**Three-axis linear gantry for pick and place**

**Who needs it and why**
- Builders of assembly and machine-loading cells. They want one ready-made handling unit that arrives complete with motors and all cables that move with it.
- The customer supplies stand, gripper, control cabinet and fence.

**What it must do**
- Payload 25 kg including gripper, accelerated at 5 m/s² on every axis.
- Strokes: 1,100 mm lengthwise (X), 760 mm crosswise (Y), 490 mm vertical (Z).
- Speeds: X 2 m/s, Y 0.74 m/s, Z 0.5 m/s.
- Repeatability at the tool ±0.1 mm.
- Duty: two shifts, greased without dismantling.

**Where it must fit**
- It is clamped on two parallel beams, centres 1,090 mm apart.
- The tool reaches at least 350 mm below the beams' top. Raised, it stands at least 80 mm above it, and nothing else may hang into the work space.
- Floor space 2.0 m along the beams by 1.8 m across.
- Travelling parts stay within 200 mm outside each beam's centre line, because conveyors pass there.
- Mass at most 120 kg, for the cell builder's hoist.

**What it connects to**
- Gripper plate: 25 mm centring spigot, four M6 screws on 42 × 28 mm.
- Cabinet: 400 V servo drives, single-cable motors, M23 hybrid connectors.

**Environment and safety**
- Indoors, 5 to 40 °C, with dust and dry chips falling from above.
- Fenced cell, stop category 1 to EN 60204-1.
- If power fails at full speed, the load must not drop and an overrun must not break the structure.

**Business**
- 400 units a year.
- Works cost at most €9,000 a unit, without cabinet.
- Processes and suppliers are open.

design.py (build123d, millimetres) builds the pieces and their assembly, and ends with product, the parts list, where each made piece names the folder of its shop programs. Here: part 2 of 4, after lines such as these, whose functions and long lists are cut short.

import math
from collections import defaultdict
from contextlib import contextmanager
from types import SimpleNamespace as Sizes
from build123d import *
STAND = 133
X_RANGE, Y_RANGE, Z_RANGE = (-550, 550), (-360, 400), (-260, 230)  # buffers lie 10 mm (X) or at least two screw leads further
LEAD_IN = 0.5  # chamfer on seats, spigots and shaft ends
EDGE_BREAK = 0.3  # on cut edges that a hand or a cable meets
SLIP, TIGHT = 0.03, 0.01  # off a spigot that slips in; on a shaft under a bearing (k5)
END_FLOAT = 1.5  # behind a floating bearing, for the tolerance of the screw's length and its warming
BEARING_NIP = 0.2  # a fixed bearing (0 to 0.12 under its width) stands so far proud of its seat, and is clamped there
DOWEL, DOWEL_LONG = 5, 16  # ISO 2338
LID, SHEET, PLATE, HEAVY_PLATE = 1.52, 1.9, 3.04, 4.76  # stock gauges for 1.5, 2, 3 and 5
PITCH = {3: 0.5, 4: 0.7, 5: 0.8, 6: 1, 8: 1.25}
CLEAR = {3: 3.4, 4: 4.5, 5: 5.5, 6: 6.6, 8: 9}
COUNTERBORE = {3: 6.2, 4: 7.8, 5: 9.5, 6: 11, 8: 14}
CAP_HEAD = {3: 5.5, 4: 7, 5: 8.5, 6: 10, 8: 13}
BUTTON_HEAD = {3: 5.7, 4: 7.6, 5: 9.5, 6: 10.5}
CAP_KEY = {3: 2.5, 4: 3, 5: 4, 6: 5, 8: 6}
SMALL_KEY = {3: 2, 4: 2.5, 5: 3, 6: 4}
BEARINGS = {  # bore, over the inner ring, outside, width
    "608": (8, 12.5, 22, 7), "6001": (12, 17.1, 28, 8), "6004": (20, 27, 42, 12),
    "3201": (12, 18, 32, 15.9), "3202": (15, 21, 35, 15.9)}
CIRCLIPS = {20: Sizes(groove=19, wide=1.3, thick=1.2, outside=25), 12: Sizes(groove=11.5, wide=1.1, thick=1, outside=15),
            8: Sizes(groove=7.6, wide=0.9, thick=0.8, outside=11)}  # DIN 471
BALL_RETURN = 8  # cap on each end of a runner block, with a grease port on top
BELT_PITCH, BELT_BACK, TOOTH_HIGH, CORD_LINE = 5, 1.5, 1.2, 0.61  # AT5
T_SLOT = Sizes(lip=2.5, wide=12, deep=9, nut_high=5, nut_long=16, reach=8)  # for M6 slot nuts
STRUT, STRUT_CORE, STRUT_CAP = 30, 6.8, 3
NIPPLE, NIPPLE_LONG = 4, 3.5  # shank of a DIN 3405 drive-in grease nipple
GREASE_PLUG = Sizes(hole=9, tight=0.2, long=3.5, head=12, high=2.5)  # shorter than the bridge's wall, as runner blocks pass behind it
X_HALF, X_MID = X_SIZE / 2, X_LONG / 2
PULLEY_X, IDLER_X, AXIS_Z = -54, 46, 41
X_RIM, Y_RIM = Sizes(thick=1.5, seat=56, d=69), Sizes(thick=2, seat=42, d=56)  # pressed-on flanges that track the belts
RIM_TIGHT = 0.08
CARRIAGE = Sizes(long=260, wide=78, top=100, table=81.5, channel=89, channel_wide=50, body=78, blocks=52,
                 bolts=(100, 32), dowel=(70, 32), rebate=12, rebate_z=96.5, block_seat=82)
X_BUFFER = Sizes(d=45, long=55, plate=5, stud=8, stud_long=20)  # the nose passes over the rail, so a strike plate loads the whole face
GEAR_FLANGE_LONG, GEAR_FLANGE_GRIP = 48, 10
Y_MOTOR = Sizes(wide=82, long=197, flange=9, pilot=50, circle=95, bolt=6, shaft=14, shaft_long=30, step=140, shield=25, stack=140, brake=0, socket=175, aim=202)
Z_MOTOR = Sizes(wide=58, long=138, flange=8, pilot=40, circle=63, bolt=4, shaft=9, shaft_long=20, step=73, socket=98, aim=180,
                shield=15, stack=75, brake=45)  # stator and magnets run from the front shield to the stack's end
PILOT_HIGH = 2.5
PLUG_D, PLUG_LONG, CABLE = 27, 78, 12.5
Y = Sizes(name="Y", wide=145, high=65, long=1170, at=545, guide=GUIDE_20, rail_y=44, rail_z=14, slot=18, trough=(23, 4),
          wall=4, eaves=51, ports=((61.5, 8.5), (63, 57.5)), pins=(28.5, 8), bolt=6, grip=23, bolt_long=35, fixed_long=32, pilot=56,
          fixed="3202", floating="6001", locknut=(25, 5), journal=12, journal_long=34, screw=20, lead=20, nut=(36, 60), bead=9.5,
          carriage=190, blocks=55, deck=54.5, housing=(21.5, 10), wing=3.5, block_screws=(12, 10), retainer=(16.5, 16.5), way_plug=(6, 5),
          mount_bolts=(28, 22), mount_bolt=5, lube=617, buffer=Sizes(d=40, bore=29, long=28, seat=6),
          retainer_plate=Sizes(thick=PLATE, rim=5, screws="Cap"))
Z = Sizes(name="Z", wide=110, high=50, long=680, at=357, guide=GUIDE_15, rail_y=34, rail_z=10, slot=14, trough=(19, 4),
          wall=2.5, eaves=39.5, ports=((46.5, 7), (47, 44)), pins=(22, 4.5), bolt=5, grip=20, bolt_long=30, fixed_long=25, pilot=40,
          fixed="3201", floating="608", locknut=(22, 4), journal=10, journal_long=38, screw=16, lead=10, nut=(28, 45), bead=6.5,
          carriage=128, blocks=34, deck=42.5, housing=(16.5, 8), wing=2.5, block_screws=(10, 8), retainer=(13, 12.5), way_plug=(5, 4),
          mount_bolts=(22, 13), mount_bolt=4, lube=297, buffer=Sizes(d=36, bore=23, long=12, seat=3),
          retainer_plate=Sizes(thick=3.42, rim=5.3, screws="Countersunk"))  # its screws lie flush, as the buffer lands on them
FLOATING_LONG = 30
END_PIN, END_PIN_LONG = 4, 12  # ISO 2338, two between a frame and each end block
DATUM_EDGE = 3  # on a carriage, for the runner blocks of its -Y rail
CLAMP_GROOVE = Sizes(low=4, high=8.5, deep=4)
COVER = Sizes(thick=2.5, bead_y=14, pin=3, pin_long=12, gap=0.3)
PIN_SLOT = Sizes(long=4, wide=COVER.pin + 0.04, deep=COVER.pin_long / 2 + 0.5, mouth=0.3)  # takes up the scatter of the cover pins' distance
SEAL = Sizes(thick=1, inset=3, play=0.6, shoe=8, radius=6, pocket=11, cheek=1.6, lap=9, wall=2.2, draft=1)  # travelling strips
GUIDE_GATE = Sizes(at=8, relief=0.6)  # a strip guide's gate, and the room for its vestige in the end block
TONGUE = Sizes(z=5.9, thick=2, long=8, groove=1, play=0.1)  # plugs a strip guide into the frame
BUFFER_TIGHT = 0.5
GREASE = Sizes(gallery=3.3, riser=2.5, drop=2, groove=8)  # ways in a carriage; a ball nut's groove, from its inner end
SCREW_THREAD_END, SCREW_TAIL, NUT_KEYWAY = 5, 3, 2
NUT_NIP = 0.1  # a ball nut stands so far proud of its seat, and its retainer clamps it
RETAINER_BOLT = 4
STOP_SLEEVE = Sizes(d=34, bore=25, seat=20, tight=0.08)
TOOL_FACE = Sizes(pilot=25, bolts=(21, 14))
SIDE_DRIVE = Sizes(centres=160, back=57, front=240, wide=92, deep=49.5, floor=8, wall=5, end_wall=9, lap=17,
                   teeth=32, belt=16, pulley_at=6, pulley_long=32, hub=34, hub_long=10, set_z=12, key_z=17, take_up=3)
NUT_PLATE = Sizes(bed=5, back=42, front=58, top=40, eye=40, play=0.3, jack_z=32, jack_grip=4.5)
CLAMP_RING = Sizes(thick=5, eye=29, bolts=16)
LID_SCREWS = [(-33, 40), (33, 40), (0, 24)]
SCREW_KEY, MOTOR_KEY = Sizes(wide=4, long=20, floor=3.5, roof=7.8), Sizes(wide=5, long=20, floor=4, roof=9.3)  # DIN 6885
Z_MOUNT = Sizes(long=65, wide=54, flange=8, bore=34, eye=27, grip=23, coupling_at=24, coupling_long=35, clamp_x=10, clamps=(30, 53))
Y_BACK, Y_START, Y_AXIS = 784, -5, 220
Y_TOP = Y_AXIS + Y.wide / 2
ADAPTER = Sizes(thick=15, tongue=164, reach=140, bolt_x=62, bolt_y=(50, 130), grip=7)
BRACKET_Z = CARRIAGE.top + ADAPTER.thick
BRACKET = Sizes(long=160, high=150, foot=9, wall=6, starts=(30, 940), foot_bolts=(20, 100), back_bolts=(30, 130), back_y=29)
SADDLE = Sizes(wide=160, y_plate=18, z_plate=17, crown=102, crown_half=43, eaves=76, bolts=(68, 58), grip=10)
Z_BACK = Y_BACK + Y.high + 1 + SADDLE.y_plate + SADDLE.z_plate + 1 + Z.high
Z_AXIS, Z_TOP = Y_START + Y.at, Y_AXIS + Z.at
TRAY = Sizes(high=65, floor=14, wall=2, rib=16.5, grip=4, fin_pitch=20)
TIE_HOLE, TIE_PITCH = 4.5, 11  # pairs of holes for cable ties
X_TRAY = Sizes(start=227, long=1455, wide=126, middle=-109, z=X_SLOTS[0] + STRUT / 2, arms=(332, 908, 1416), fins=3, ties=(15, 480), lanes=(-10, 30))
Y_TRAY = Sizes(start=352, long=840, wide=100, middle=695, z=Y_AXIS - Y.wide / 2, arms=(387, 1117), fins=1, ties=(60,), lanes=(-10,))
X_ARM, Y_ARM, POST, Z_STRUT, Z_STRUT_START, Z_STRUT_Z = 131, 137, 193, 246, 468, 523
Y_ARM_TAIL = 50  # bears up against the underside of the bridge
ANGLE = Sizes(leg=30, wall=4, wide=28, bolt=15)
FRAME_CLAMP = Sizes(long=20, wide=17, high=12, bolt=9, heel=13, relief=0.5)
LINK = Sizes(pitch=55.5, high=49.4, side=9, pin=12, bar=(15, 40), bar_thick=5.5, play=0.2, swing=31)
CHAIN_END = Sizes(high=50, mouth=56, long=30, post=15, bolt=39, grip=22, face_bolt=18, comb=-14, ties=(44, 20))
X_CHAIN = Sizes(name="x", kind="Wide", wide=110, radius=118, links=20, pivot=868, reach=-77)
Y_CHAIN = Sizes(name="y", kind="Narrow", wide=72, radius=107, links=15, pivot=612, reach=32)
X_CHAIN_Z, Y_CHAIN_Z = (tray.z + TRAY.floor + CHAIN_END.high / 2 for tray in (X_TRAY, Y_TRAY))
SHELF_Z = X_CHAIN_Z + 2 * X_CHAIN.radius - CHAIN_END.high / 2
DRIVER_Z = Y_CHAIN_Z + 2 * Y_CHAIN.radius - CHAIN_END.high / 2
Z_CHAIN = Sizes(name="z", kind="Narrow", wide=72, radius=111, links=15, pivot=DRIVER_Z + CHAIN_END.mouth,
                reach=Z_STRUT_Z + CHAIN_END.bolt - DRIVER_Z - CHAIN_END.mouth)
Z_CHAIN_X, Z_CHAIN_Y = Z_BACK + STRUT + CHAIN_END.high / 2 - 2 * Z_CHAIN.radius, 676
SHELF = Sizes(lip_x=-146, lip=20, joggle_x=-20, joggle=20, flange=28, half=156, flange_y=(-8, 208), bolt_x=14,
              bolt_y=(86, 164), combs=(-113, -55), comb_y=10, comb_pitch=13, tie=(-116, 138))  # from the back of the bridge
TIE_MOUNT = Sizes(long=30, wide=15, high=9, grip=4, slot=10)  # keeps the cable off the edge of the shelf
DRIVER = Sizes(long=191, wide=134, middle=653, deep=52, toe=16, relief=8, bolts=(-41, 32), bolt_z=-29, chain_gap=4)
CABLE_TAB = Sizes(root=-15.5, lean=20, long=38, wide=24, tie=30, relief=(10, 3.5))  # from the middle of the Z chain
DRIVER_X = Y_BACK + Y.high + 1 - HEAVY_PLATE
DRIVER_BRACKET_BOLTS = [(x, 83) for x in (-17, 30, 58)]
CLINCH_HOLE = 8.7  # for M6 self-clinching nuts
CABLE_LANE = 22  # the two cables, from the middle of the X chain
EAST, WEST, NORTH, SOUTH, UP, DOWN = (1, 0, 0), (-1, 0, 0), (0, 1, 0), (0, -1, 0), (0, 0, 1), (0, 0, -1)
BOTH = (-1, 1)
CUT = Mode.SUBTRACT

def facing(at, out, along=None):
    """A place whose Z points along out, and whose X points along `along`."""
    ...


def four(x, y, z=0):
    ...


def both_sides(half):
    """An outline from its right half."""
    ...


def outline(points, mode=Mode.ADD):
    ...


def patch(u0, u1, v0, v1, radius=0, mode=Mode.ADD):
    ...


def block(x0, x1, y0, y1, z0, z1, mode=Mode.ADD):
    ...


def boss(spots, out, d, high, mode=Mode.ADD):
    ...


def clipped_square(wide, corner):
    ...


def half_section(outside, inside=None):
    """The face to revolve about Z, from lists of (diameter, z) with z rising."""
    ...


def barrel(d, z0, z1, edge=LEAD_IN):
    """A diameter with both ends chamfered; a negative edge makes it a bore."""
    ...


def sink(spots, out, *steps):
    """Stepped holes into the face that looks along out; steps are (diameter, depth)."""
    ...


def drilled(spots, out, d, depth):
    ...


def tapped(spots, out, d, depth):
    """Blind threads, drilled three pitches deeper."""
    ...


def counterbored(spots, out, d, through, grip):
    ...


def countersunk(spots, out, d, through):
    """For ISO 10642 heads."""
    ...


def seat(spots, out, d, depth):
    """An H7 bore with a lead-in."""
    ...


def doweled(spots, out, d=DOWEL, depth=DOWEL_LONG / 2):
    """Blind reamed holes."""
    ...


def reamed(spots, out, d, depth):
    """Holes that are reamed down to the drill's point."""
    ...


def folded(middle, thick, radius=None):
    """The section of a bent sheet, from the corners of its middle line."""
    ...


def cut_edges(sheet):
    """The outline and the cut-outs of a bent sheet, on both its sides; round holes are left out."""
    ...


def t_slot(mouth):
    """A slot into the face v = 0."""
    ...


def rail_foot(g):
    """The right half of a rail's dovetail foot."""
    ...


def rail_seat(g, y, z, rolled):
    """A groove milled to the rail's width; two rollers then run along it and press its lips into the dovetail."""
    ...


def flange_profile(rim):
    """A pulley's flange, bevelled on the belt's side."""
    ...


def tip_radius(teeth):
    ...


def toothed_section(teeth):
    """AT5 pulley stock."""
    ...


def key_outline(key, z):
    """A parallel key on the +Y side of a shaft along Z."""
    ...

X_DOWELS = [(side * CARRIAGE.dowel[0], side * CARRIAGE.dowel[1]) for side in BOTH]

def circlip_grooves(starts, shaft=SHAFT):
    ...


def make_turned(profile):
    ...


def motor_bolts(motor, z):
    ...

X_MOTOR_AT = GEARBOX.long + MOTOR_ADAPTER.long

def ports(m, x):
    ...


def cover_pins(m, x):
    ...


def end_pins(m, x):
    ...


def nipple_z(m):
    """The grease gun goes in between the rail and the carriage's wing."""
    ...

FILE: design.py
def block_top(m):
    return m.rail_z + m.guide.top


def frame_section(m, rolled):
    half, floor, (trough, bottom) = m.wide / 2, m.rail_z + m.guide.foot, m.trough
    lip = m.rail_y + m.slot / 2
    with BuildSketch() as s:
        patch(-half, half, 0, m.high, 1)
        outline(both_sides([(trough - 3, bottom), (trough, bottom + 3), (trough, floor), (half - m.wall, floor),
                            (half - m.wall, m.eaves), (lip, m.eaves), (lip, m.high)]), CUT)
        for side in BOTH:
            rail_seat(m.guide, side * m.rail_y, m.rail_z, rolled)
            patch(side * (lip - m.slot), side * lip, SEAL.inset - 0.5, m.rail_z - 3, 0.4, CUT)  # the strip's way back
            with Locations((side * m.rail_y, TONGUE.z)):
                Rectangle(m.slot + 2 * TONGUE.groove, TONGUE.thick + 2 * TONGUE.play, mode=CUT)
            patch(side * (half - CLAMP_GROOVE.deep), side * half, CLAMP_GROOVE.low, CLAMP_GROOVE.high, mode=CUT)
    return s.sketch


def make_frame(m, rolled):
    with BuildPart() as p:
        extrude(Plane.YZ * frame_section(m, rolled), m.long)
        for x, out in ((0, WEST), (m.long, EAST)):
            tapped(ports(m, x), out, m.bolt, 14)
            reamed(end_pins(m, x), out, END_PIN, END_PIN_LONG / 2)
        drilled([(m.lube, m.wide / 2, nipple_z(m))], NORTH, GREASE_PLUG.hole, m.wall)
        drilled([(m.at, m.rail_y + m.guide.bolts[1], m.high)], UP, 4.2, m.high - m.eaves)  # way for a key to the outer runner screws
    return p.part


def make_y_frame(rolled=True):
    with BuildPart() as p:
        add(make_frame(Y, rolled))
        tapped([(start + along - Y_START, side * BRACKET.back_y, 0) for start in BRACKET.starts for along in BRACKET.back_bolts for side in BOTH], DOWN, 6, 12)
        tapped([(y - Y_START, Y.wide / 2, SHELF.bolt_x) for y in SHELF.bolt_y], NORTH, 5, 10)
    return p.part


def make_z_frame(rolled=True):
    return make_frame(Z, rolled)


def cover_section(m):
    half = m.rail_y - m.slot / 2
    with BuildSketch() as s:
        patch(-half, half, m.high - COVER.thick, m.high, 0.5)
        with Locations(*((side * COVER.bead_y, m.high) for side in BOTH)):
            outline(both_sides([(3, -m.bead), (5, -COVER.thick)]))
    return s.sketch


def make_cover(m):
    with BuildPart() as p:
        extrude(Plane.YZ.offset(COVER.gap) * cover_section(m), m.long - 2 * COVER.gap)
        reamed(cover_pins(m, COVER.gap), WEST, COVER.pin, COVER.pin_long / 2)
        reamed(cover_pins(m, m.long - COVER.gap), EAST, COVER.pin, COVER.pin_long / 2)
    return p.part


def make_y_cover():
    return make_cover(Y)


def make_z_cover():
    return make_cover(Z)


def end_block(m, long, slot_side):
    """What both end blocks share. Z is the screw's axis and points away from the frame. One cover pin slips into a hole, the other into a slot."""
    pin_hole, pin_slot = [(y, z - m.high / 2, 0) for _, y, z in cover_pins(m, 0)][::slot_side]
    pocket_wide, corner = m.slot + 2 * SEAL.cheek + 0.4, 3.5
    with BuildPart() as p:
        with BuildSketch():
            RectangleRounded(m.wide, m.high, 1)
        extrude(amount=long)
        with BuildSketch():
            with GridLocations(2 * m.rail_y, 0, 2, 1):  # these pockets shut the strip guides in
                RectangleRounded(pocket_wide, m.high - 3.6, corner)
                with Locations((corner - pocket_wide / 2 - GUIDE_GATE.relief, GUIDE_GATE.at)):
                    SlotCenterToCenter(corner, 2 * corner, rotation=90)
        extrude(amount=SEAL.pocket, mode=CUT)
        doweled([(y, z - m.high / 2, 0) for _, y, z in end_pins(m, 0)], DOWN, END_PIN + 0.02, END_PIN_LONG / 2)
        counterbored([(y, z - m.high / 2, long) for _, y, z in ports(m, 0)], UP, m.bolt, long, m.grip)
        doweled([pin_hole], DOWN, COVER.pin + 0.02, COVER.pin_long / 2)
        with BuildSketch():
            with Locations(pin_slot):
                SlotOverall(PIN_SLOT.long, PIN_SLOT.wide)
        extrude(amount=PIN_SLOT.deep, mode=CUT)
        chamfer(p.edges(Select.LAST).group_by(Axis.Z)[0], PIN_SLOT.mouth)
        seat([(0, 0, 0)], DOWN, m.buffer.d - BUFFER_TIGHT, m.buffer.seat)
    return p.part


def make_fixed_block(m):
    _, inner, outside, wide = BEARINGS[m.fixed]
    with BuildPart() as p:
        add(end_block(m, m.fixed_long, slot_side=-1))
        seat([(0, 0, m.fixed_long)], UP, m.pilot, PILOT_HIGH)
        seat([(0, 0, m.fixed_long - PILOT_HIGH)], UP, outside, wide - BEARING_NIP)
        drilled([(0, 0, m.fixed_long)], UP, inner + 3, m.fixed_long)
        tapped(four(*m.mount_bolts, m.fixed_long), UP, m.mount_bolt, 2 * m.mount_bolt + 0.5)
    return p.part


def make_floating_block(m):
    _, inner, outside, wide = BEARINGS[m.floating]
    with BuildPart() as p:
        add(end_block(m, FLOATING_LONG, slot_side=1))
        seat([(0, 0, m.buffer.seat)], DOWN, outside, 2 * wide + END_FLOAT)
        sink([(0, 0, m.buffer.seat)], DOWN, (outside - 4, 0), (outside - 4, 2 * wide + SCREW_TAIL + END_FLOAT))  # clear of the inner rings and the screw's tail
    return p.part


def make_y_fixed_block():
    with BuildPart() as p:
        add(make_fixed_block(Y))
        tapped(four(CLAMP_RING.bolts, CLAMP_RING.bolts, Y.fixed_long - PILOT_HIGH), UP, 4, 8.5)
    return p.part


def make_z_fixed_block():
    return make_fixed_block(Z)


def make_y_floating_block():
    return make_floating_block(Y)


def make_z_floating_block():
    """Its end is the tool face."""
    with BuildPart() as p:
        add(make_floating_block(Z))
        seat([(0, 0, FLOATING_LONG)], UP, TOOL_FACE.pilot, PILOT_HIGH)
        tapped(four(*TOOL_FACE.bolts, FLOATING_LONG), UP, 6, 12)
    return p.part


def ridge(m):
    return m.high - COVER.thick - 1


def wing_top(m):
    return block_top(m) + m.wing


def datum_y(m):
    return m.guide.block_wide / 2 - m.rail_y


def carriage_section(m):
    (side, under), top = m.housing, block_top(m)
    rib_in, rib_out, wing = m.rail_y - m.slot / 2 + 1, m.rail_y + m.slot / 2 - 1, m.rail_y + m.guide.block_wide / 2 + 0.6
    with BuildSketch() as s:
        outline(both_sides([(side - 2, under), (side, under + 2), (side, top), (wing, top), (wing, wing_top(m)), (rib_out, wing_top(m)),
                            (rib_out, m.high + 1), (rib_in, m.high + 1), (rib_in, m.deck), (9, m.deck), (7, ridge(m))]))
        with Locations((0, m.high / 2)):
            Circle(m.screw / 2 + 1.5, mode=CUT)
        outline([(-side, top), (datum_y(m), top), (datum_y(m), top - DATUM_EDGE), (-side, top - DATUM_EDGE - 1)])
        with Locations(gallery(m)):
            Circle(GREASE.gallery / 2, mode=CUT)
    return s.sketch


def runner_bolts(m, z, outer, sides=BOTH):
    """The rows of screws outside or inside the carriage's ribs."""
    along, across = m.guide.bolts
    return [(a * m.blocks + b * along, side * (m.rail_y + (across if outer else -across)), z) for side in sides for a in BOTH for b in BOTH]


def inner_seat(m):
    return wing_top(m) + m.block_screws[0] - m.block_screws[1]


def retainer_bolts(m):
    return [(y, m.high / 2 + z) for y, z, _ in four(*m.retainer)]


def gallery(m):
    """The grease way that is extruded along a carriage. A retainer screw shuts one end of it, a set screw the other."""
    return retainer_bolts(m)[-1]


def block_ports(m, y, z):
    """Over the inner grease ports of the four runner blocks."""
    return four(m.blocks - (m.guide.block_long - BALL_RETURN) / 2, y, z)


def way_mouths(m):
    return block_ports(m, m.rail_y + m.slot / 2 - 1, wing_top(m) + m.way_plug[0] / 2 + 0.2)


def riser_mouths(m):
    """Over the nipple, and over the ball nut's groove."""
    return [(x, gallery(m)[0] - 1, m.deck) for x in (0, m.nut[1] - GREASE.groove - m.carriage / 2)]


def grease_ways(m):
    """One nipple feeds the gallery; a riser leads from there to the ball nut, and two cross ways to the four runner blocks."""
    (plug, plug_long), (feed, nut) = m.way_plug, riser_mouths(m)
    reamed([(0, m.housing[0], nipple_z(m))], NORTH, NIPPLE, m.housing[0] - feed[1])
    depth = m.deck - nipple_z(m) + 3
    sink([feed], UP, (GREASE.riser, 0), (GREASE.riser, depth), (0, depth + 0.3 * GREASE.riser))
    drilled([nut], UP, GREASE.riser, m.deck - m.high / 2)
    drilled([feed, nut], UP, 3, 7)
    for x, y, z in way_mouths(m):
        sink([(x, y, z)], (0, y, 0), (plug, 0), (plug, plug_long + 2), (plug - PITCH[plug], plug_long + 2), (plug - PITCH[plug], abs(y)))
    drilled(block_ports(m, m.rail_y, block_top(m)), DOWN, GREASE.drop, m.wing + plug / 2)
    drilled([(m.carriage / 2, *gallery(m))], EAST, RETAINER_BOLT, 10)


def seal_bed(m):
    return m.high - SEAL.inset - SEAL.thick


def seal_bolts(m, z):
    return four((m.carriage - SEAL.lap) / 2, m.rail_y, z)


def make_carriage(m):
    end, top = m.carriage / 2, m.high + 1
    with BuildPart() as p:
        extrude(Plane.YZ * carriage_section(m), end, both=True)
        for side in BOTH:
            block(side * (end - SEAL.lap), side * end, -m.wide, m.wide, seal_bed(m), top, CUT)
        seat([(-end, 0, m.high / 2)], WEST, m.nut[0], m.nut[1] - NUT_NIP)
        tapped([(-end, y, z) for y, z in retainer_bolts(m)], WEST, RETAINER_BOLT, 8)
        drilled([(m.nut[1] / 2 - end, 0, ridge(m))], UP, 5, ridge(m) - m.high / 2)
        counterbored(runner_bolts(m, m.deck, outer=False), UP, m.guide.bolt, m.deck - block_top(m), inner_seat(m) - block_top(m))
        drilled(runner_bolts(m, wing_top(m), outer=True), UP, CLEAR[m.guide.bolt], m.wing)
        drilled(four(m.blocks, m.rail_y, top), UP, m.bolt, top - block_top(m))
        tapped(seal_bolts(m, seal_bed(m)), UP, 3, 6)
        doweled([(0, side * m.rail_y, top) for side in BOTH], UP)
        grease_ways(m)
    return p.part


def make_y_carriage():
    with BuildPart() as p:
        add(make_carriage(Y))
        seat([(Y.carriage / 2, 0, Y.high / 2)], EAST, STOP_SLEEVE.d, STOP_SLEEVE.seat)
    return p.part


SLEEVE_REACH = Y.long - Y.at - Y.carriage / 2 - (Y.buffer.long - Y.buffer.seat) - Y_RANGE[1] - 2 * Y.lead
SLEEVE_SPIGOT = STOP_SLEEVE.d + STOP_SLEEVE.tight
SLEEVE = ([*barrel(SLEEVE_SPIGOT, -STOP_SLEEVE.seat, 0)[:2], (SLEEVE_SPIGOT, 0), *barrel(Y.buffer.d, 0, SLEEVE_REACH)],
          barrel(STOP_SLEEVE.bore, -STOP_SLEEVE.seat, SLEEVE_REACH, 0))


def make_stop_sleeve():
    """Meets the far buffer of Y before the ram meets the far base module."""
    return make_turned(SLEEVE)


def make_z_carriage():
    return make_carriage(Z)


def make_nut_retainer(m):
    plate = m.retainer_plate
    with BuildPart() as p:
        with BuildSketch():
            with Locations((0, m.high / 2)):
                RectangleRounded(*(2 * (half + plate.rim) for half in m.retainer), 3)
                Circle(m.screw / 2 + 1.5, mode=CUT)
            with Locations(*retainer_bolts(m)):
                Circle(CLEAR[RETAINER_BOLT] / 2, mode=CUT)
        extrude(amount=plate.thick)
        if plate.screws == "Countersunk":
            countersunk([(u, v, plate.thick) for u, v in retainer_bolts(m)], UP, RETAINER_BOLT, plate.thick)
    return p.part


def make_y_nut_retainer():
    return make_nut_retainer(Y)


def make_z_nut_retainer():
    return make_nut_retainer(Z)


def strip_guide_body(m):
    half = seal_bed(m) - m.high / 2
    with BuildPart() as p:
        with BuildSketch(Plane.YZ) as s:
            patch(-half, half, 0, SEAL.shoe)
            fillet(s.vertices().group_by(Axis.Y)[-1], SEAL.radius)
        extrude(amount=m.slot / 2 + 0.3, both=True)
        with BuildSketch():
            with GridLocations(m.slot + SEAL.cheek, 0, 2, 1):
                Rectangle(SEAL.cheek, 2 * half - 1)
        extrude(amount=SEAL.pocket, taper=SEAL.draft)
    return p.part


def make_strip_guide(m):
    """The cored-out shoe round which a sealing strip turns back. It plugs into the frame, so the strip is laid before the end block goes on."""
    reach, half = seal_bed(m) - m.high / 2 - SEAL.radius, m.slot / 2 + SEAL.cheek - SEAL.wall
    with BuildPart() as p:
        add(strip_guide_body(m))
        for side in BOTH:
            with BuildSketch():
                patch(-half, half, side * SEAL.wall / 2, side * (reach + 1.5), 1.5)
            extrude(amount=SEAL.shoe - SEAL.wall, taper=SEAL.draft, mode=CUT)
            fillet(p.edges(Select.LAST).group_by(Axis.Z)[-1], SEAL.wall / 2)
        with BuildSketch():
            with Locations((0, TONGUE.z - m.high / 2)):
                Rectangle(m.slot + 2 * (TONGUE.groove - TONGUE.play), TONGUE.thick)
        extrude(amount=-TONGUE.long, taper=SEAL.draft)
    return p.part


def make_y_strip_guide():
    return make_strip_guide(Y)


def make_z_strip_guide():
    return make_strip_guide(Z)


def make_sealing_strip(m):
    """An open length of corded polyurethane with both ends on the carriage's rib."""
    start, end, low = -m.at - SEAL.shoe, m.long - m.at + SEAL.shoe, m.high - seal_bed(m)
    with BuildPart() as p:
        with BuildSketch(Plane.XZ):
            patch(start - SEAL.thick, end + SEAL.thick, SEAL.inset, m.high - SEAL.inset, SEAL.radius + SEAL.thick)
            patch(start, end, low, seal_bed(m), SEAL.radius, CUT)
            patch(SEAL.lap - m.carriage / 2, m.carriage / 2 - SEAL.lap, m.high / 2, m.high, mode=CUT)
        extrude(amount=(m.slot - SEAL.play) / 2, both=True)
        drilled([(side * (m.carriage - SEAL.lap) / 2, 0, m.high) for side in BOTH], UP, CLEAR[3], 5)
    return p.part


BEARING_FACE = BEARING_NIP - PILOT_HIGH  # of a fixed bearing, from its block's face


def make_ball_screw(m):
    """Rolled, grade 7, with machined ends. Z points to the motor, from the fixed block's face."""
    # The ball track is left off
    neck, _, _, wide = BEARINGS[m.fixed]
    bore, _, _, tail_wide = BEARINGS[m.floating]
    tail = bore + TIGHT / 2  # j5
    far, shoulder = -m.fixed_long - m.long - m.buffer.seat, BEARING_FACE - wide
    with BuildPart() as p:
        revolve(half_section([*barrel(tail, far - 2 * tail_wide - SCREW_TAIL, far)[:2], (tail, far), (bore + 3, far), (m.screw, far + 2),
                              (m.screw, shoulder), (neck, shoulder), (neck, SCREW_THREAD_END), (m.journal, SCREW_THREAD_END), *barrel(m.journal, 0, m.journal_long)[2:]]))
        circlip_grooves([far - 2 * tail_wide - CIRCLIPS[bore].wide], bore)
        if m is Y:
            extrude(key_outline(SCREW_KEY, SIDE_DRIVE.key_z), SCREW_KEY.wide, mode=CUT)
    return p.part


def make_ball_nut(m):
    d, long = m.nut
    with BuildPart() as p:
        revolve(half_section(barrel(d - 0.02, -long, 0), barrel(m.screw + 0.1, -long, 0, 0)))
        block(-2.6, 2.6, d / 2 - NUT_KEYWAY, d, -long / 2 - 6, 6 - long / 2, CUT)
        port = GREASE.groove - long
        revolve(half_section(barrel(d, port - 1.5, port + 1.5, 0), barrel(d - 2, port - 1.5, port + 1.5, 0)), mode=CUT)
        drilled([(0, d / 2, port)], NORTH, GREASE.drop, d / 2)
    return p.part


def make_locknut(m):
    d, high = m.locknut
    with BuildPart() as p:
        revolve(half_section([(BEARINGS[m.fixed][1] - 1, 0), (d, 1.2), (d, high)], barrel(BEARINGS[m.fixed][0], 0, high, 0)))
        with PolarLocations(d / 2, 4):
            Box(4, 3, 2 * high, mode=CUT)
    return p.part


def make_rail(g, long):
    """A rail without bolt holes, for rolling in."""
    half, track = g.wide / 2, 0.7 * g.high
    with BuildPart() as p:
        with BuildSketch(Plane.YZ):
            outline(both_sides([*rail_foot(g), (half, g.foot + 2), (half, track - 2.5), (half - 2, track), (half, track + 2.5), (half, g.high - 1), (half - 1, g.high)]))
        extrude(amount=long)
    return p.part


def make_runner_block(g):
    half, track = g.wide / 2 + 0.05, 0.7 * g.high
    grease_ports = [(end * (g.block_long - BALL_RETURN) / 2, 0, g.top) for end in BOTH]
    with BuildPart() as p:
        block(BALL_RETURN - g.block_long / 2, g.block_long / 2 - BALL_RETURN, -g.block_wide / 2, g.block_wide / 2, g.foot + 1, g.top)
        block(-g.block_long / 2, g.block_long / 2, 0.5 - g.block_wide / 2, g.block_wide / 2 - 0.5, g.foot + 1, g.top - 1)
        boss(grease_ports, DOWN, BALL_RETURN - 1, 2)
        drilled(grease_ports, UP, 3, 3)
        with BuildSketch(Plane.YZ):
            outline(both_sides([(half, 0), (half, track - 2.5), (half - 2, track), (half, track + 2.5), (half, g.high + 0.3)]))
        extrude(amount=g.block_long, both=True, mode=CUT)
        drilled(four(*g.bolts, g.top), UP, g.bolt, g.thread)
    return p.part


# ================================================================ Y side drive and Z motor mount
BEARING_RING = (barrel(Y.pilot - SLIP, 0, CLAMP_RING.thick), barrel(CLAMP_RING.eye, 0, CLAMP_RING.thick, -0.3))


def make_side_drive_case():
    d = SIDE_DRIVE
    with BuildPart() as p:
        block(-d.back, d.front, -d.wide / 2, d.wide / 2, 0, d.deep - 2)
        block(2 - d.back, d.front - 2, -d.wide / 2, d.wide / 2, 0, d.deep)
        with BuildSketch(Plane.XY.offset(d.floor)):
            patch(d.end_wall - d.back, d.front - d.end_wall, d.wall - d.wide / 2, d.wide / 2 - d.wall, 9)
        extrude(amount=d.deep, mode=CUT)
        with BuildSketch(Plane.XY.offset(NUT_PLATE.bed)):
            patch(d.centres - NUT_PLATE.back - 12, d.front - d.end_wall, d.wall - d.wide / 2, d.wide / 2 - d.wall, 9)
        extrude(amount=d.floor, mode=CUT)
        seat([(0, 0, 0)], DOWN, Y.pilot, d.floor)
        with BuildSketch():  # guides the motor's pilot as the jack screw draws it outward
            with Locations((d.centres, 0)):
                SlotCenterToCenter(d.take_up, Y_MOTOR.pilot + 0.1)
        extrude(amount=d.floor, mode=CUT)
        counterbored([(d.front, 0, NUT_PLATE.jack_z)], EAST, 4, d.end_wall, NUT_PLATE.jack_grip)
        drilled([(d.centres + x, y, z) for x, y, z in motor_bolts(Y_MOTOR, 0)], DOWN, Y_MOTOR.bolt + d.take_up, d.floor)
        countersunk(four(*Y.mount_bolts[::-1], d.floor), UP, Y.mount_bolt, d.floor)
        drilled([(x, d.wide / 2, d.set_z) for x in (0, d.centres)], NORTH, 6.5, d.wide)  # ways to the set screws from both sides
        for x, out in ((-d.back, WEST), (d.front, EAST)):
            drilled([(x, y, z) for y, z in LID_SCREWS], out, 4, 2 * d.end_wall)
    return p.part


def make_side_drive_lid(brushed=True):
    d, mid = SIDE_DRIVE, LID / 2
    line = [(-d.back - mid, d.lap), (-d.back - mid, d.deep + mid), (d.front + mid, d.deep + mid), (d.front + mid, d.lap)]
    with BuildPart() as p:
        extrude(Plane.XZ * folded(line, LID), d.wide / 2, both=True)
        drilled([(d.front + LID, y, z) for y, z in LID_SCREWS], EAST, CLEAR[4], d.front + d.back + 2 * LID)
        if brushed:
            chamfer(cut_edges(p.part), EDGE_BREAK)
    return p.part


def make_nut_plate(threads=True):
    """Slides between the case's walls and takes the motor's four screws; the jack screw in its tab tensions the belt."""
    n, mid = NUT_PLATE, HEAVY_PLATE / 2
    line = [(-n.back, n.bed + mid), (n.front - mid, n.bed + mid), (n.front - mid, n.top)]
    with BuildPart() as p:
        extrude(Plane.XZ * folded(line, HEAVY_PLATE), SIDE_DRIVE.wide / 2 - SIDE_DRIVE.wall - n.play, both=True)
        drilled([(0, 0, n.bed)], DOWN, n.eye, HEAVY_PLATE)
        if threads:
            drilled(motor_bolts(Y_MOTOR, n.bed), DOWN, Y_MOTOR.bolt, HEAVY_PLATE)
            drilled([(n.front, 0, n.jack_z)], EAST, 4, HEAVY_PLATE)
    return p.part


def pulley_bore(shaft):
    return barrel(shaft + 0.02, 0, SIDE_DRIVE.pulley_long, -LEAD_IN)


def make_side_pulley(shaft, key):
    """The set screw sits in a hub beside the belt."""
    d = SIDE_DRIVE
    with BuildPart() as p:
        extrude(Pos(0, 0, d.hub_long + Y_RIM.thick) * toothed_section(d.teeth), d.pulley_long - d.hub_long - 2 * Y_RIM.thick)
        boss([(0, 0, d.hub_long)], UP, Y_RIM.seat + RIM_TIGHT, d.pulley_long - d.hub_long)
        boss([(0, 0, 0)], UP, d.hub, d.hub_long)
        revolve(half_section(pulley_bore(shaft)), mode=CUT)
        block(0, key.roof, -key.wide / 2, key.wide / 2, 0, d.pulley_long, CUT)
        drilled([(d.hub / 2, 0, d.set_z - d.pulley_at)], EAST, 4, d.hub / 2 - key.roof)
    return p.part


def make_y_pulley():
    return make_side_pulley(Y.journal, SCREW_KEY)


def make_y_motor_pulley():
    return make_side_pulley(Y_MOTOR.shaft, MOTOR_KEY)


def make_y_belt():
    # Its teeth are left off
    d = SIDE_DRIVE
    with BuildPart() as p:
        with BuildSketch():
            with Locations((d.centres / 2, 0)):
                SlotCenterToCenter(d.centres, 2 * (tip_radius(d.teeth) + BELT_BACK))
                SlotCenterToCenter(d.centres, 2 * tip_radius(d.teeth), mode=CUT)
        extrude(amount=d.belt / 2, both=True)
    return p.part


def make_pulley_flange():
    return make_turned(flange_profile(Y_RIM))


def make_bearing_ring():
    """Clamps the fixed bearing's outer ring with four screws of its own, and centres the side drive."""
    with BuildPart() as p:
        revolve(half_section(*BEARING_RING))
        drilled(four(CLAMP_RING.bolts, CLAMP_RING.bolts), DOWN, CLEAR[4], CLAMP_RING.thick)
    return p.part


def make_z_motor_mount():
    m = Z_MOUNT
    with BuildPart() as p:
        with BuildSketch():
            RectangleRounded(m.wide, Z.high, 2)
        extrude(amount=m.long - m.flange)
        with BuildSketch(Plane.XY.offset(m.long)):
            outline(clipped_square(Z_MOTOR.wide, 3))
        extrude(amount=-m.flange)
        boss([(0, 0, 0)], DOWN, Z.pilot - SLIP, PILOT_HIGH)  # clamps the fixed bearing's outer ring
        seat([(0, 0, m.long)], UP, Z_MOTOR.pilot, PILOT_HIGH + 0.5)
        sink([(0, 0, m.long)], UP, (m.bore, 0), (m.bore, m.long - 18), (m.eye, m.long - 18), (m.eye, m.long + PILOT_HIGH))
        counterbored(four(*Z.mount_bolts, m.long), UP, Z.mount_bolt, m.long, m.grip)
        tapped(motor_bolts(Z_MOTOR, m.long), UP, Z_MOTOR.bolt, 9.5)
        drilled([(m.clamp_x, Z.high / 2, z) for z in m.clamps], NORTH, 6.5, Z.high / 2)  # ways to the coupling's screws
    return p.part


def make_z_coupling():
    """Two slit clamp hubs joined by a bellows."""
    long = Z_MOUNT.coupling_long
    with BuildPart() as p:
        folds = [point for z in (12, 16, 20) for point in ((22, z), (28, z + 1), (28, z + 2), (22, z + 3))]
        revolve(half_section([*barrel(30, 0, 11), (22, 11), *folds, (22, long - 11), *barrel(30, long - 11, long)],
                             [*barrel(Z.journal, 0, long / 2, 0), *barrel(Z_MOTOR.shaft, long / 2, long, 0)]))
        for z in (0, long - 10):
            block(0, 15, -0.5, 0.5, z, z + 10, CUT)
    return p.part

# ================================================================ Bridge and saddle
def make_adapter_plate():
    a = ADAPTER
    with BuildPart() as p:
        with BuildSketch() as s:
            outline(both_sides([(CARRIAGE.long / 2, -X_HALF), (CARRIAGE.long / 2, X_HALF), (a.tongue / 2, X_HALF), (a.tongue / 2, a.reach)]))
            fillet([v for v in s.vertices() if abs(v.X) < CARRIAGE.long / 2 - 1], 9)
            patch(-45, 45, X_HALF + 5, a.reach - 20, 9, CUT)
        extrude(amount=a.thick)
        with BuildSketch():
            RectangleRounded(CARRIAGE.long - 6, 44, 9)
        extrude(amount=a.thick - 5, mode=CUT)
        counterbored(four(*CARRIAGE.bolts, a.thick), UP, 6, a.thick, a.grip)
        drilled([(side * a.bolt_x, y, a.thick) for side in BOTH for y in a.bolt_y], UP, 6, a.thick)
        seat([(x, y, 0) for x, y in X_DOWELS], DOWN, DOWEL + 0.02, a.thick)
    return p.part


BRACKET_AXIS = Y_AXIS - BRACKET_Z
BRACKET_LEDGE = BRACKET_AXIS - Y.wide / 2
BRACKET_FEET = [(X_MID - Y_BACK + side * ADAPTER.bolt_x, BRACKET.foot, -along) for side in BOTH for along in BRACKET.foot_bolts]
BRACKET_BACK = [(-BRACKET.wall, BRACKET_AXIS + side * BRACKET.back_y, -along) for side in BOTH for along in BRACKET.back_bolts]


def bracket_section():
    b = BRACKET
    with BuildSketch() as s:
        outline([(-94, 0), (60, 0), (60, BRACKET_LEDGE), (0, BRACKET_LEDGE), (0, b.high), (-20, b.high), (-36, b.foot), (-94, b.foot)])
        outline([(-b.wall, 121), (-b.wall, b.high - 5), (-16, b.high - 5), (-19, 121)], CUT)
        outline([(-b.wall, 6), (-b.wall, 116), (-19.5, 116), (-32.5, 6)], CUT)
        patch(0, 56.5, b.foot, BRACKET_LEDGE - 5, 0.5, CUT)
    return s.sketch


def make_bridge_bracket():
    with BuildPart() as p:
        extrude(bracket_section(), -BRACKET.long)
        for spots, out, grip in ((BRACKET_FEET, NORTH, BRACKET.foot), (BRACKET_BACK, WEST, BRACKET.wall)):
            drilled(spots, out, CLEAR[6], grip)
            boss(spots, out, COUNTERBORE[6], 30, CUT)
    return p.part


SADDLE_DOWELS = [(side * SADDLE.bolts[0], 0) for side in BOTH]


def make_y_plate():
    s = SADDLE
    with BuildPart() as p:
        with BuildSketch():
            outline(both_sides([(s.wide / 2, -Y.wide / 2), (s.wide / 2, s.eaves), (s.crown_half, s.crown)]))
            RectangleRounded(110, 60, 9, mode=CUT)
        extrude(amount=s.y_plate)
        counterbored(four(Y.blocks, Y.rail_y, s.y_plate), UP, Y.bolt, s.y_plate, s.grip)
        drilled(four(*s.bolts, s.y_plate), UP, 6, s.y_plate)
        tapped([(x, y, 0) for x, y in DRIVER_BRACKET_BOLTS], DOWN, 6, 12)
        seat([(0, side * Y.rail_y, 0) for side in BOTH], DOWN, DOWEL + 0.02, s.y_plate)
        doweled([(x, y, s.y_plate) for x, y in SADDLE_DOWELS], UP)
    return p.part


def make_z_plate():
    s = SADDLE
    with BuildPart() as p:
        with BuildSketch():
            RectangleRounded(s.wide, Y.wide, 2)
            RectangleRounded(44, 100, 9, mode=CUT)
        extrude(amount=s.z_plate)
        counterbored(four(Z.rail_y, Z.blocks), DOWN, Z.bolt, s.z_plate, s.grip)
        counterbored(four(*s.bolts, s.z_plate), UP, 6, s.z_plate, s.grip)
        seat([(side * Z.rail_y, 0, s.z_plate) for side in BOTH], UP, DOWEL + 0.02, s.z_plate)
        seat([(x, y, 0) for x, y in SADDLE_DOWELS], DOWN, DOWEL + 0.02, s.z_plate)
    return p.part


# ================================================================ Trays, struts and chain carriers
def chain_bolt(chain):
    return (chain.wide - CHAIN_END.post) / 2


def tray_section(tray, chain):
    t, half = TRAY, tray.wide / 2
    with BuildSketch() as s:
        patch(-half, half, t.floor - t.wall, t.floor)
        for side in BOTH:
            patch(side * (half - t.wall), side * half, 0, t.high, 0.8)
            patch(side * (half - 0.5), side * half, 8, 10, mode=CUT)
            with Locations((side * chain_bolt(chain), 0)):  # a hollow rib for screw heads and slot nuts
                patch(-t.rib / 2, t.rib / 2, 0, t.floor)
                patch(t.wall - t.rib / 2, t.rib / 2 - t.wall, t.grip, t.floor - t.wall, mode=CUT)
        with GridLocations(t.fin_pitch, 0, tray.fins, 1):
            outline(both_sides([(5, 0), (5, t.wall), (t.wall / 2, t.wall), (t.wall / 2, t.floor)]))
    return s.sketch


def tray_bolts(tray, chain, z):
    return [(arm - tray.start, side * chain_bolt(chain), z) for arm in tray.arms for side in BOTH]


def anchor_bolts(tray, chain, z):
    return [(chain.pivot - CHAIN_END.bolt - tray.start, side * chain_bolt(chain), z) for side in BOTH]


def make_tray(tray, chain, brushed):
    with BuildPart() as p:
        extrude(Plane.YZ * tray_section(tray, chain), tray.long)
        if brushed:
            chamfer(p.faces().filter_by(Axis.X).edges(), EDGE_BREAK)
        drilled(tray_bolts(tray, chain, TRAY.floor), UP, COUNTERBORE[6], TRAY.wall)
        drilled(tray_bolts(tray, chain, TRAY.grip), UP, CLEAR[6], TRAY.grip)
        drilled(anchor_bolts(tray, chain, TRAY.floor), UP, CLEAR[6], TRAY.wall)
        drilled([(x, y + side * TIE_PITCH / 2, TRAY.floor) for x in tray.ties for y in tray.lanes for side in BOTH], UP, TIE_HOLE, TRAY.wall)
    return p.part


def make_x_tray(brushed=True):
    return make_tray(X_TRAY, X_CHAIN, brushed)


def make_y_tray(brushed=True):
    return make_tray(Y_TRAY, Y_CHAIN, brushed)


def strut_section():
    with BuildSketch() as s:
        RectangleRounded(STRUT, STRUT, 2)
        Circle(STRUT_CORE / 2, mode=CUT)
        with PolarLocations(0, 4), Locations((0, STRUT / 2)):
            outline(t_slot(8), CUT)
    return s.sketch


def make_strut(long):
    with BuildPart() as p:
        extrude(strut_section(), long)
    return p.part


def make_x_tray_arm():
    return make_strut(X_ARM)


def make_y_tray_arm():
    return make_strut(Y_ARM + Y_ARM_TAIL)


def make_post():
    return make_strut(POST)


def make_z_strut():
    return make_strut(Z_STRUT)


def make_strut_angle():
    a = ANGLE
    with BuildPart() as p:
        with BuildSketch():
            patch(0, a.leg, 0, a.wall)
            patch(0, a.wall, 0, a.leg)
        extrude(amount=a.wide / 2, both=True)
        drilled([(a.bolt, 0, 0)], SOUTH, CLEAR[6], a.wall)
        drilled([(0, a.bolt, 0)], WEST, CLEAR[6], a.wall)
    return p.part


def frame_clamp_section():
    """It stands on its heel, so that the screw pulls its toe down in the frame's groove."""
    with BuildSketch() as s:
        patch(0.3, FRAME_CLAMP.wide, 0, FRAME_CLAMP.high, 0.5)
        patch(0, FRAME_CLAMP.heel, 0, FRAME_CLAMP.relief, mode=CUT)
        patch(0.5 - CLAMP_GROOVE.deep, 2, CLAMP_GROOVE.low, CLAMP_GROOVE.high - 0.5, 0.5)
    return s.sketch


def make_frame_clamp():
    with BuildPart() as p:
        extrude(Plane.YZ * frame_clamp_section(), FRAME_CLAMP.long / 2, both=True)
        drilled([(0, FRAME_CLAMP.bolt, FRAME_CLAMP.high)], UP, CLEAR[6], FRAME_CLAMP.high)
    return p.part


def make_shelf(brushed=True):
    """Carries the moving end of the X chain and both cables. The origin is on the bridge's upper back edge."""
    s, mid, top = SHELF, PLATE / 2, SHELF_Z - Y_TOP
    crest = s.joggle_x + (PLATE - top) / math.tan(math.radians(s.joggle))
    line = [(s.lip_x + mid, top - s.lip), (s.lip_x + mid, top - mid), (s.joggle_x, top - mid), (crest, mid), (s.flange, mid)]
    chain_x, chain_y = X_CHAIN.pivot + X_CHAIN.reach - CHAIN_END.bolt - Y_BACK, X_TRAY.middle
    with BuildPart() as p:
        extrude(Plane.XZ * folded(line, PLATE), s.flange_y[1], both=True)
        with BuildSketch():
            patch(s.lip_x, s.joggle_x - 2, -s.half, s.half)
            patch(chain_x - 20, s.joggle_x - 2, chain_y - X_CHAIN.wide / 2 - 5, 0, 2)
            patch(s.lip_x, s.flange, s.flange_y[0], s.half)
            patch(crest + 2, s.flange, 0, s.flange_y[1], 2)
            with Locations(*((s.bolt_x, y) for y in s.bolt_y)):
                SlotOverall(70, CLEAR[5], rotation=90, mode=CUT)
            with Locations(*((chain_x, chain_y + side * chain_bolt(X_CHAIN)) for side in BOTH)):
                Circle(CLINCH_HOLE / 2, mode=CUT)
            with Locations(*((x, s.comb_y) for x in s.combs)):  # combs for cable ties
                Rectangle(3 * s.comb_pitch + 5, 5, mode=CUT)
                with GridLocations(s.comb_pitch, 0, 4, 1):
                    patch(-2.5, 2.5, 0, 21, mode=CUT)
            with Locations(s.tie):
                Circle(CLINCH_HOLE / 2, mode=CUT)
        extrude(amount=2 * s.lip, both=True, mode=Mode.INTERSECT)
        drilled([(s.lip_x, y, top - 14.5) for y in range(-70, 30, 10)], WEST, 4.2, PLATE)
        if brushed:
            chamfer(cut_edges(p.part), EDGE_BREAK)
    return p.part


def on_cable_tab(along, across=0, off=0):
    """A place on the driver plate's cable tab: down from its root, sideways, and off its middle plane."""
    lean = math.radians(CABLE_TAB.lean)
    return Vector(Z_CHAIN_X - DRIVER_X + CABLE_TAB.root - along * math.sin(lean) + off * math.cos(lean),
                  Z_CHAIN_Y - DRIVER.middle + across, -PLATE / 2 - along * math.cos(lean) - off * math.sin(lean))


def make_driver_plate():
    """Carries the moving end of the Y chain and the fixed end of the Z chain. A tab out of its window holds the cable's loop clear of the posts."""
    d, tab, mid, root, tip = DRIVER, CABLE_TAB, PLATE / 2, on_cable_tab(0), on_cable_tab(CABLE_TAB.long)
    side = d.wide / 2 - mid
    chain_y = Y_CHAIN.pivot + Y_CHAIN.reach - CHAIN_END.bolt - d.middle
    with BuildPart() as p:
        extrude(Plane.YZ.offset(-d.long) * folded([(-side, -d.deep), (-side, -mid), (side, -mid), (side, -d.deep)], PLATE), d.long - d.relief, dir=EAST)
        with BuildSketch(Plane.XZ):
            outline([(-d.long, -d.toe), (-d.long, -d.deep), (-30, -d.deep)])
        extrude(amount=d.wide, both=True, mode=CUT)
        extrude(Plane.XZ * folded([(-10, -mid), (-mid, -mid), (-mid, 8 - d.deep)], PLATE), side - d.relief, both=True)
        with BuildSketch():
            with Locations(*((Y_TRAY.middle - DRIVER_X + k * chain_bolt(Y_CHAIN), chain_y) for k in BOTH)):
                Circle(CLINCH_HOLE / 2)
            with Locations((Z_CHAIN_X - DRIVER_X, Z_CHAIN_Y - d.middle)):
                RectangleRounded(40, 40, 8)
                with GridLocations(2 * CHAIN_END.face_bolt, 2 * chain_bolt(Z_CHAIN), 2, 2):
                    Circle(CLEAR[5] / 2)
            with Locations((-40, -30)), GridLocations(9, 0, 3, 1):
                SlotOverall(22, 3.5, rotation=90)
            with Locations((root.X, root.Y)):
                Rectangle(2 * tab.relief[0] - tab.relief[1], tab.wide)
                with GridLocations(0, tab.wide + tab.relief[1], 1, 2):
                    SlotOverall(2 * tab.relief[0], tab.relief[1])
        extrude(amount=-PLATE, mode=CUT)
        extrude(Plane.XZ.offset(-root.Y) * folded([(root.X - tab.relief[0], -mid), (root.X, -mid), (tip.X, tip.Z)], PLATE), tab.wide / 2, both=True)
        drilled([on_cable_tab(tab.tie, k * TIE_PITCH / 2, mid) for k in BOTH], on_cable_tab(0, off=1) - root, TIE_HOLE, PLATE)
        with BuildSketch():  # the Y chain bends down here, right from its last pivot
            patch(-2 * d.long, Y_TRAY.middle + Y_CHAIN.wide / 2 + d.chain_gap - DRIVER_X, chain_y + CHAIN_END.bolt - d.chain_gap, d.wide, 5)
        extrude(amount=-d.deep, mode=CUT)
        drilled([(0, y, d.bolt_z) for y in d.bolts], EAST, CLEAR[6], PLATE)
    return p.part


DRIVER_NUTS = [(DRIVER.middle + y - Z_AXIS, DRIVER_Z + DRIVER.bolt_z - Y_AXIS) for y in DRIVER.bolts]


def make_driver_bracket():
    """Stands on the crown of the Y plate, stiffened by a tapered flange."""
    s, mid = SADDLE, HEAVY_PLATE / 2
    with BuildPart() as p:
        with BuildSketch():
            outline([(-74, s.eaves - 2), (80, s.eaves - 2), (160, 108), (160, 146), (43, 146), (43, s.crown - 7), (-s.crown_half - 3, s.crown - 7)])
            with Locations(*DRIVER_BRACKET_BOLTS):
                Circle(CLEAR[6] / 2, mode=CUT)
            with Locations(*DRIVER_NUTS):
                Circle(CLINCH_HOLE / 2, mode=CUT)
        extrude(amount=-HEAVY_PLATE)
        extrude(Plane.YZ.offset(-s.crown_half) * folded([(s.crown - 8, -mid), (s.crown + mid, -mid), (s.crown + mid, -30)], HEAVY_PLATE), s.crown_half + 38, dir=EAST)
        with BuildSketch(Plane.XZ):
            outline([(-s.crown_half, -20), (-s.crown_half, -30), (30, -30)])
            with Locations((0, nipple_z(Y) - Y.high - 1)):  # way for the grease gun
                Circle(7)
        extrude(amount=-2 * s.crown, mode=CUT)
    return p.part


# ================================================================ Energy chains
def chain_plates(sketch, wide, outer):
    """The outer or the inner halves of a link's two sides."""
    thick = (LINK.side - LINK.play) / 2
    start = wide / 2 - (thick if outer else LINK.side)
    for side in BOTH:
        extrude(Plane.XZ.offset(side * start) * sketch, side * thick)


def chain_cheek(pivot, root, free=None):
    """A round-ended plate about one pivot, cut back to clear the next link's at the other."""
    half = LINK.high / 2
    with BuildSketch() as s:
        patch(pivot, root, -half, half)
        with Locations((pivot, 0)):
            Circle(half)
        if free is not None:
            with Locations((free, 0)):
                Circle(half + 0.5, mode=CUT)
    return s.sketch


def chain_pins(wide):
    for side in BOTH:
        boss([(0, side * (wide / 2 - LINK.side), 0)], (0, side, 0), LINK.pin, LINK.side - 0.5)


def chain_eyes(wide, x):
    drilled([(x, wide / 2, 0)], NORTH, LINK.pin + LINK.play, wide)
    with BuildSketch(Plane.XZ.offset(wide / 2), Plane.XZ.offset(-wide / 2)) as dimples:
        with Locations((x, 0)), PolarLocations(16, 4, 45):
            Rectangle(3, 10)
    extrude(dimples.sketch, 2.5, both=True, mode=CUT)


def make_chain_link(wide):
    inner, outer = chain_cheek(0, LINK.pitch - 14, LINK.pitch), chain_cheek(LINK.pitch, 14, 0)
    with BuildPart() as p:
        chain_plates(inner, wide, outer=False)
        chain_plates(outer, wide, outer=True)
        for side in BOTH:
            extrude(Plane.XZ.offset(side * wide / 2) * (inner & outer), -side * LINK.side)
            block(*LINK.bar, LINK.side - wide / 2, wide / 2 - LINK.side, side * (LINK.high / 2 - LINK.bar_thick), side * LINK.high / 2)
        chain_pins(wide)
        chain_eyes(wide, LINK.pitch)
    return p.part


def chain_face_bolts(chain, x=-CHAIN_END.mouth):
    return [(x, y, z) for y, z, _ in four(chain_bolt(chain), CHAIN_END.face_bolt)]


def make_chain_end(chain, fixed):
    """A mounting bracket with slotted crossbars and a comb to which the cables are tied."""
    e, half, opening = CHAIN_END, chain.wide / 2, chain.wide / 2 - CHAIN_END.post
    with BuildPart() as p:
        block(-e.mouth, e.long - e.mouth, -half, half, -e.high / 2, e.high / 2)
        block(-e.mouth, 0, -opening, opening, 3.5 - e.high / 2, e.high / 2 - 3.5, CUT)
        with Locations((-e.mouth, 0, 0)), GridLocations(0, 10, 1, int(opening / 5) + 1):
            Box(18, 3.5, e.high, mode=CUT)
        with BuildSketch():
            with Locations((-e.bolt, 0)), GridLocations(0, 26, 1, int(opening / 13)):
                SlotOverall(16, 7, rotation=90)
        extrude(amount=e.high, both=True, mode=CUT)
        with Locations((-sum(e.ties) / 2, 0, e.comb)):
            block(-4, 4, -opening, opening, -4, 0)
            with GridLocations(0, CABLE_LANE / 2, 1, 2 * int(opening / 12) + 1):
                block(-19, 19, -2.5, 2.5, -4, 0)
                for end in BOTH:
                    block(end * 16, end * 19, -4, 4, -4, 0)
        for side in BOTH:
            drilled([(x, side * half, z) for x in (-50, -30) for z in (-14, 14)], (0, side, 0), 5.5, 1.5)
        counterbored([(-e.bolt, side * chain_bolt(chain), e.high / 2) for side in BOTH], UP, 6, e.high, e.grip)
        drilled(chain_face_bolts(chain), WEST, 5, 10)
        chain_plates(chain_cheek(0, e.long - e.mouth), chain.wide, outer=fixed)
        if fixed:
            chain_eyes(chain.wide, 0)
        else:
            chain_pins(chain.wide)
    return p.part


# ================================================================ Small standard parts
def make_screw(kind, d, long):
    shank = [(0.8 * d, -long), (d, 0.1 * d - long)]
    if kind == "Cap":
        head, key = [(d, 0), (CAP_HEAD[d], 0), (CAP_HEAD[d], 0.9 * d), (0.9 * CAP_HEAD[d], d)], CAP_KEY[d]
    elif kind == "Button":
        head, key = [(d, 0), (BUTTON_HEAD[d], 0), (BUTTON_HEAD[d], 0.1 * d), (0.8 * BUTTON_HEAD[d], 0.35 * d), (0.85 * d, 0.55 * d)], SMALL_KEY[d]
    elif kind == "Countersunk":
        head, key = [(d, -0.62 * d), (2.24 * d, 0)], SMALL_KEY[d]
    else:
        head, key = [(d, 0)], d / 2
    with BuildPart() as p:
        revolve(half_section(shank + head))
        with BuildSketch(Plane.XY.offset(head[-1][1])):
            RegularPolygon(key / 2, 6, major_radius=False)
        extrude(amount=-0.45 * d, mode=CUT)
    return p.part


def make_bearing_ring_of(size, outer):
    bore, inner, outside, wide = BEARINGS[size]
    return make_turned((barrel(outside, 0, wide, 0.3), barrel(inner + 0.1, 0, wide, 0)) if outer else (barrel(inner, 0, wide, 0), barrel(bore, 0, wide, -0.6)))


def make_pin(d, long):
    return make_turned((barrel(d, 0, long, 0.3), None))


def make_key(key):
    with BuildPart() as p:
        extrude(key_outline(key, 0), key.wide)
    return p.part


def make_circlip(shaft):
    clip = CIRCLIPS[shaft]
    with BuildPart() as p:
        with BuildSketch():
            Circle(clip.outside / 2)
            Circle(clip.groove / 2, mode=CUT)
            patch(0, clip.outside, -clip.thick, clip.thick, mode=CUT)
        extrude(amount=clip.thick)
    return p.part


def make_slot_nut():
    t = T_SLOT
    with BuildPart() as p:
        with BuildSketch(Plane.YZ):
            outline(both_sides([(t.wide / 2 - 1.4, -t.lip - t.nut_high), (t.wide / 2 - 0.2, 1.2 - t.lip - t.nut_high), (t.wide / 2 - 0.2, -t.lip)]))
        extrude(amount=t.nut_long / 2, both=True)
        drilled([(0, 0, 0)], UP, 6, t.deep)
    return p.part


def make_strut_cap():
    with BuildPart() as p:
        with BuildSketch():
            RectangleRounded(STRUT, STRUT, 2)
        extrude(amount=STRUT_CAP)
        chamfer(p.edges().group_by(Axis.Z)[-1], 0.8)
        boss([(0, 0, 0)], DOWN, STRUT_CORE + 0.03, 8)
    return p.part


def make_clinch_nut():
    return make_turned(([(CLINCH_HOLE, -0.9), (CLINCH_HOLE, 0), (11, 0), (11, 4)], barrel(6, -0.9, 4, 0)))


def make_tie_mount():
    t = TIE_MOUNT
    with BuildPart() as p:
        with BuildSketch():
            RectangleRounded(t.wide, t.long, 2)
        extrude(amount=t.high)
        with Locations((0, 0, t.high - 3)), GridLocations(0, 2 * t.slot, 1, 2):
            Box(t.wide, 5.5, 2, mode=CUT)
        counterbored([(0, 0, t.high)], UP, 6, t.high, t.grip)
    return p.part


def make_stud_buffer():
    b = X_BUFFER
    return make_turned(([(b.stud, -b.stud_long), (b.stud, 0), (b.d, 0), *barrel(b.d, 0, b.long)[2:], *barrel(b.d, b.long, b.long + b.plate)], None))


def make_ring_buffer(m):
    return make_turned((barrel(m.buffer.d, 0, m.buffer.long), barrel(m.buffer.bore, 0, m.buffer.long, 0)))


def make_grease_nipple():
    outside = [(NIPPLE - 0.6, -NIPPLE_LONG), (NIPPLE + 0.03, LEAD_IN - NIPPLE_LONG), (NIPPLE + 0.03, 0), (6, 0), (6, 2.5)]
    return make_turned((outside, [(1.5, -NIPPLE_LONG), (1.5, 1), (4.5, 2.5)]))


def make_grease_plug():
    """Keeps chips out of the grease hole on top of the bridge."""
    g = GREASE_PLUG
    shank = g.hole + g.tight
    return make_turned(([*barrel(shank, -g.long, 0)[:2], (shank, 0), *barrel(g.head, 0, g.high)], None))


# ================================================================ Assembly, in the order in which it is done
PLACES, BODIES, JOINS, JOINTS, LOOPS, BENDS, STEPS = defaultdict(list), defaultdict(list), [], [], [], [], [[]]
HERE, KEY_UP = Location(), Rot(0, 0, 180)


class Station:
    """A frame on one body. What is put there is entered in the places, the bodies and the order."""

    def __init__(self, frame, body):
        self.frame, self.body = frame, body

    def at(self, place=HERE, body=None):
        return Station(self.frame * place, body or self.body)

    def point(self, *at):
        return [round(v, 3) for v in (self.frame * Pos(*at)).position]

    def way(self, along):
        return [round(v, 6) for v in (self.frame * Pos(*along)).position - self.frame.position]

    def copy(self, piece, place=HERE):
        PLACES[piece].append(self.frame * place)
        BODIES[self.body].append(f"{piece}-{len(PLACES[piece])}")
        return BODIES[self.body][-1]

    def step(self, names, way, travel=250):
        STEPS[-1].append({"put": names, **({"from": self.way(way), "travel": travel} if STEPS[-1] else {})})
        return names

    def put(self, piece, place=HERE, way=UP, travel=250, press=None):
        name, = self.step([self.copy(piece, place)], way, travel)
        if press:
            JOINS.append([name, press, "press"])
        return name

    def put_all(self, piece, spots, out, travel=120, press=None):
        names = self.step([self.copy(piece, facing(at, out)) for at in spots], out, travel)
        JOINS.extend([name, press, "press"] for name in names if press)
        return names

    def lay(self, piece, place, how):
        name = self.copy(piece, place)
        STEPS[-1].append({"put": [name], "in_place": how})
        return name

    def bearing(self, size, z, inner_body, way=UP):
        place = Pos(0, 0, z)
        return self.step([self.copy(f"Bearing {size} outer", place), self.at(body=inner_body).copy(f"Bearing {size} inner", place)], way)

    def slot_nuts(self, spots, out, along, travel=300):
        """Nuts that slide in from the end of a slot, the deepest first."""
        for at in sorted(spots, key=lambda spot: Vector(spot).dot(Vector(along))):
            self.put("Slot nut", facing(at, out, along), along, travel)

    def spindle(self, name):
        """A body that turns about this station's Z."""
        JOINTS.append({"name": name, "type": "hinge", "on": self.body, "moves": name, "at": self.point(0, 0, 0), "axis": self.way(UP)})
        return self.at(body=name)

    @contextmanager
    def aside(self, name, way, travel=250):
        STEPS.append([])
        yield
        steps = STEPS.pop()
        STEPS[-1] += [{"group": name, "steps": steps}, {"put": [f"@{name}"], "from": self.way(way), "travel": travel}]


BASE = Station(Pos(0, 0, STAND), "base")
BRIDGE, CROSS, RAM = (BASE.at(body=body) for body in ("bridge", "saddle", "ram"))
Y_MODULE = BRIDGE.at(facing((Y_BACK, Y_START, Y_AXIS), EAST, NORTH))
Z_MODULE = RAM.at(facing((Z_BACK, Z_AXIS, Z_TOP), WEST, DOWN))
Y_PLATE = CROSS.at(facing((Y_BACK + Y.high + 1, Z_AXIS, Y_AXIS), EAST, NORTH))
X_DRIVE = BASE.at(facing((PULLEY_X, 0, AXIS_Z), SOUTH, EAST))
Y_DRIVE = Y_MODULE.at(facing((-Y.fixed_long, 0, Y.high / 2), WEST, DOWN))
Z_DRIVE = Z_MODULE.at(facing((-Z.fixed_long, 0, Z.high / 2), WEST, NORTH))
X_SERVO = X_DRIVE.at(Pos(0, 0, X_HALF + GEAR_FLANGE_LONG + X_MOTOR_AT))
Y_SERVO = Y_DRIVE.at(facing((SIDE_DRIVE.centres, 0, 0), DOWN, NORTH))
Z_CAP = Z_DRIVE.at(Pos(0, 0, BEARING_NIP))  # the motor mount stands on the bearing that it clamps
Z_SERVO = Z_CAP.at(Pos(0, 0, Z_MOUNT.long))
X_RUN = BASE.at(Pos(X_CHAIN.pivot, X_TRAY.middle, X_CHAIN_Z))
Y_RUN = BRIDGE.at(facing((Y_TRAY.middle, Y_CHAIN.pivot, Y_CHAIN_Z), UP, NORTH))
Z_RUN = CROSS.at(facing((Z_CHAIN_X, Z_CHAIN_Y, Z_CHAIN.pivot), EAST, UP))
Y_SUPPLY, Z_SUPPLY = (BASE.at(facing((x, y, PLUG_D / 2), NORTH)) for x, y in ((140, -376), (88, -354)))


def runs_on(bands, pushers):
    BENDS.extend([band, pusher] for band in bands for pusher in pushers)
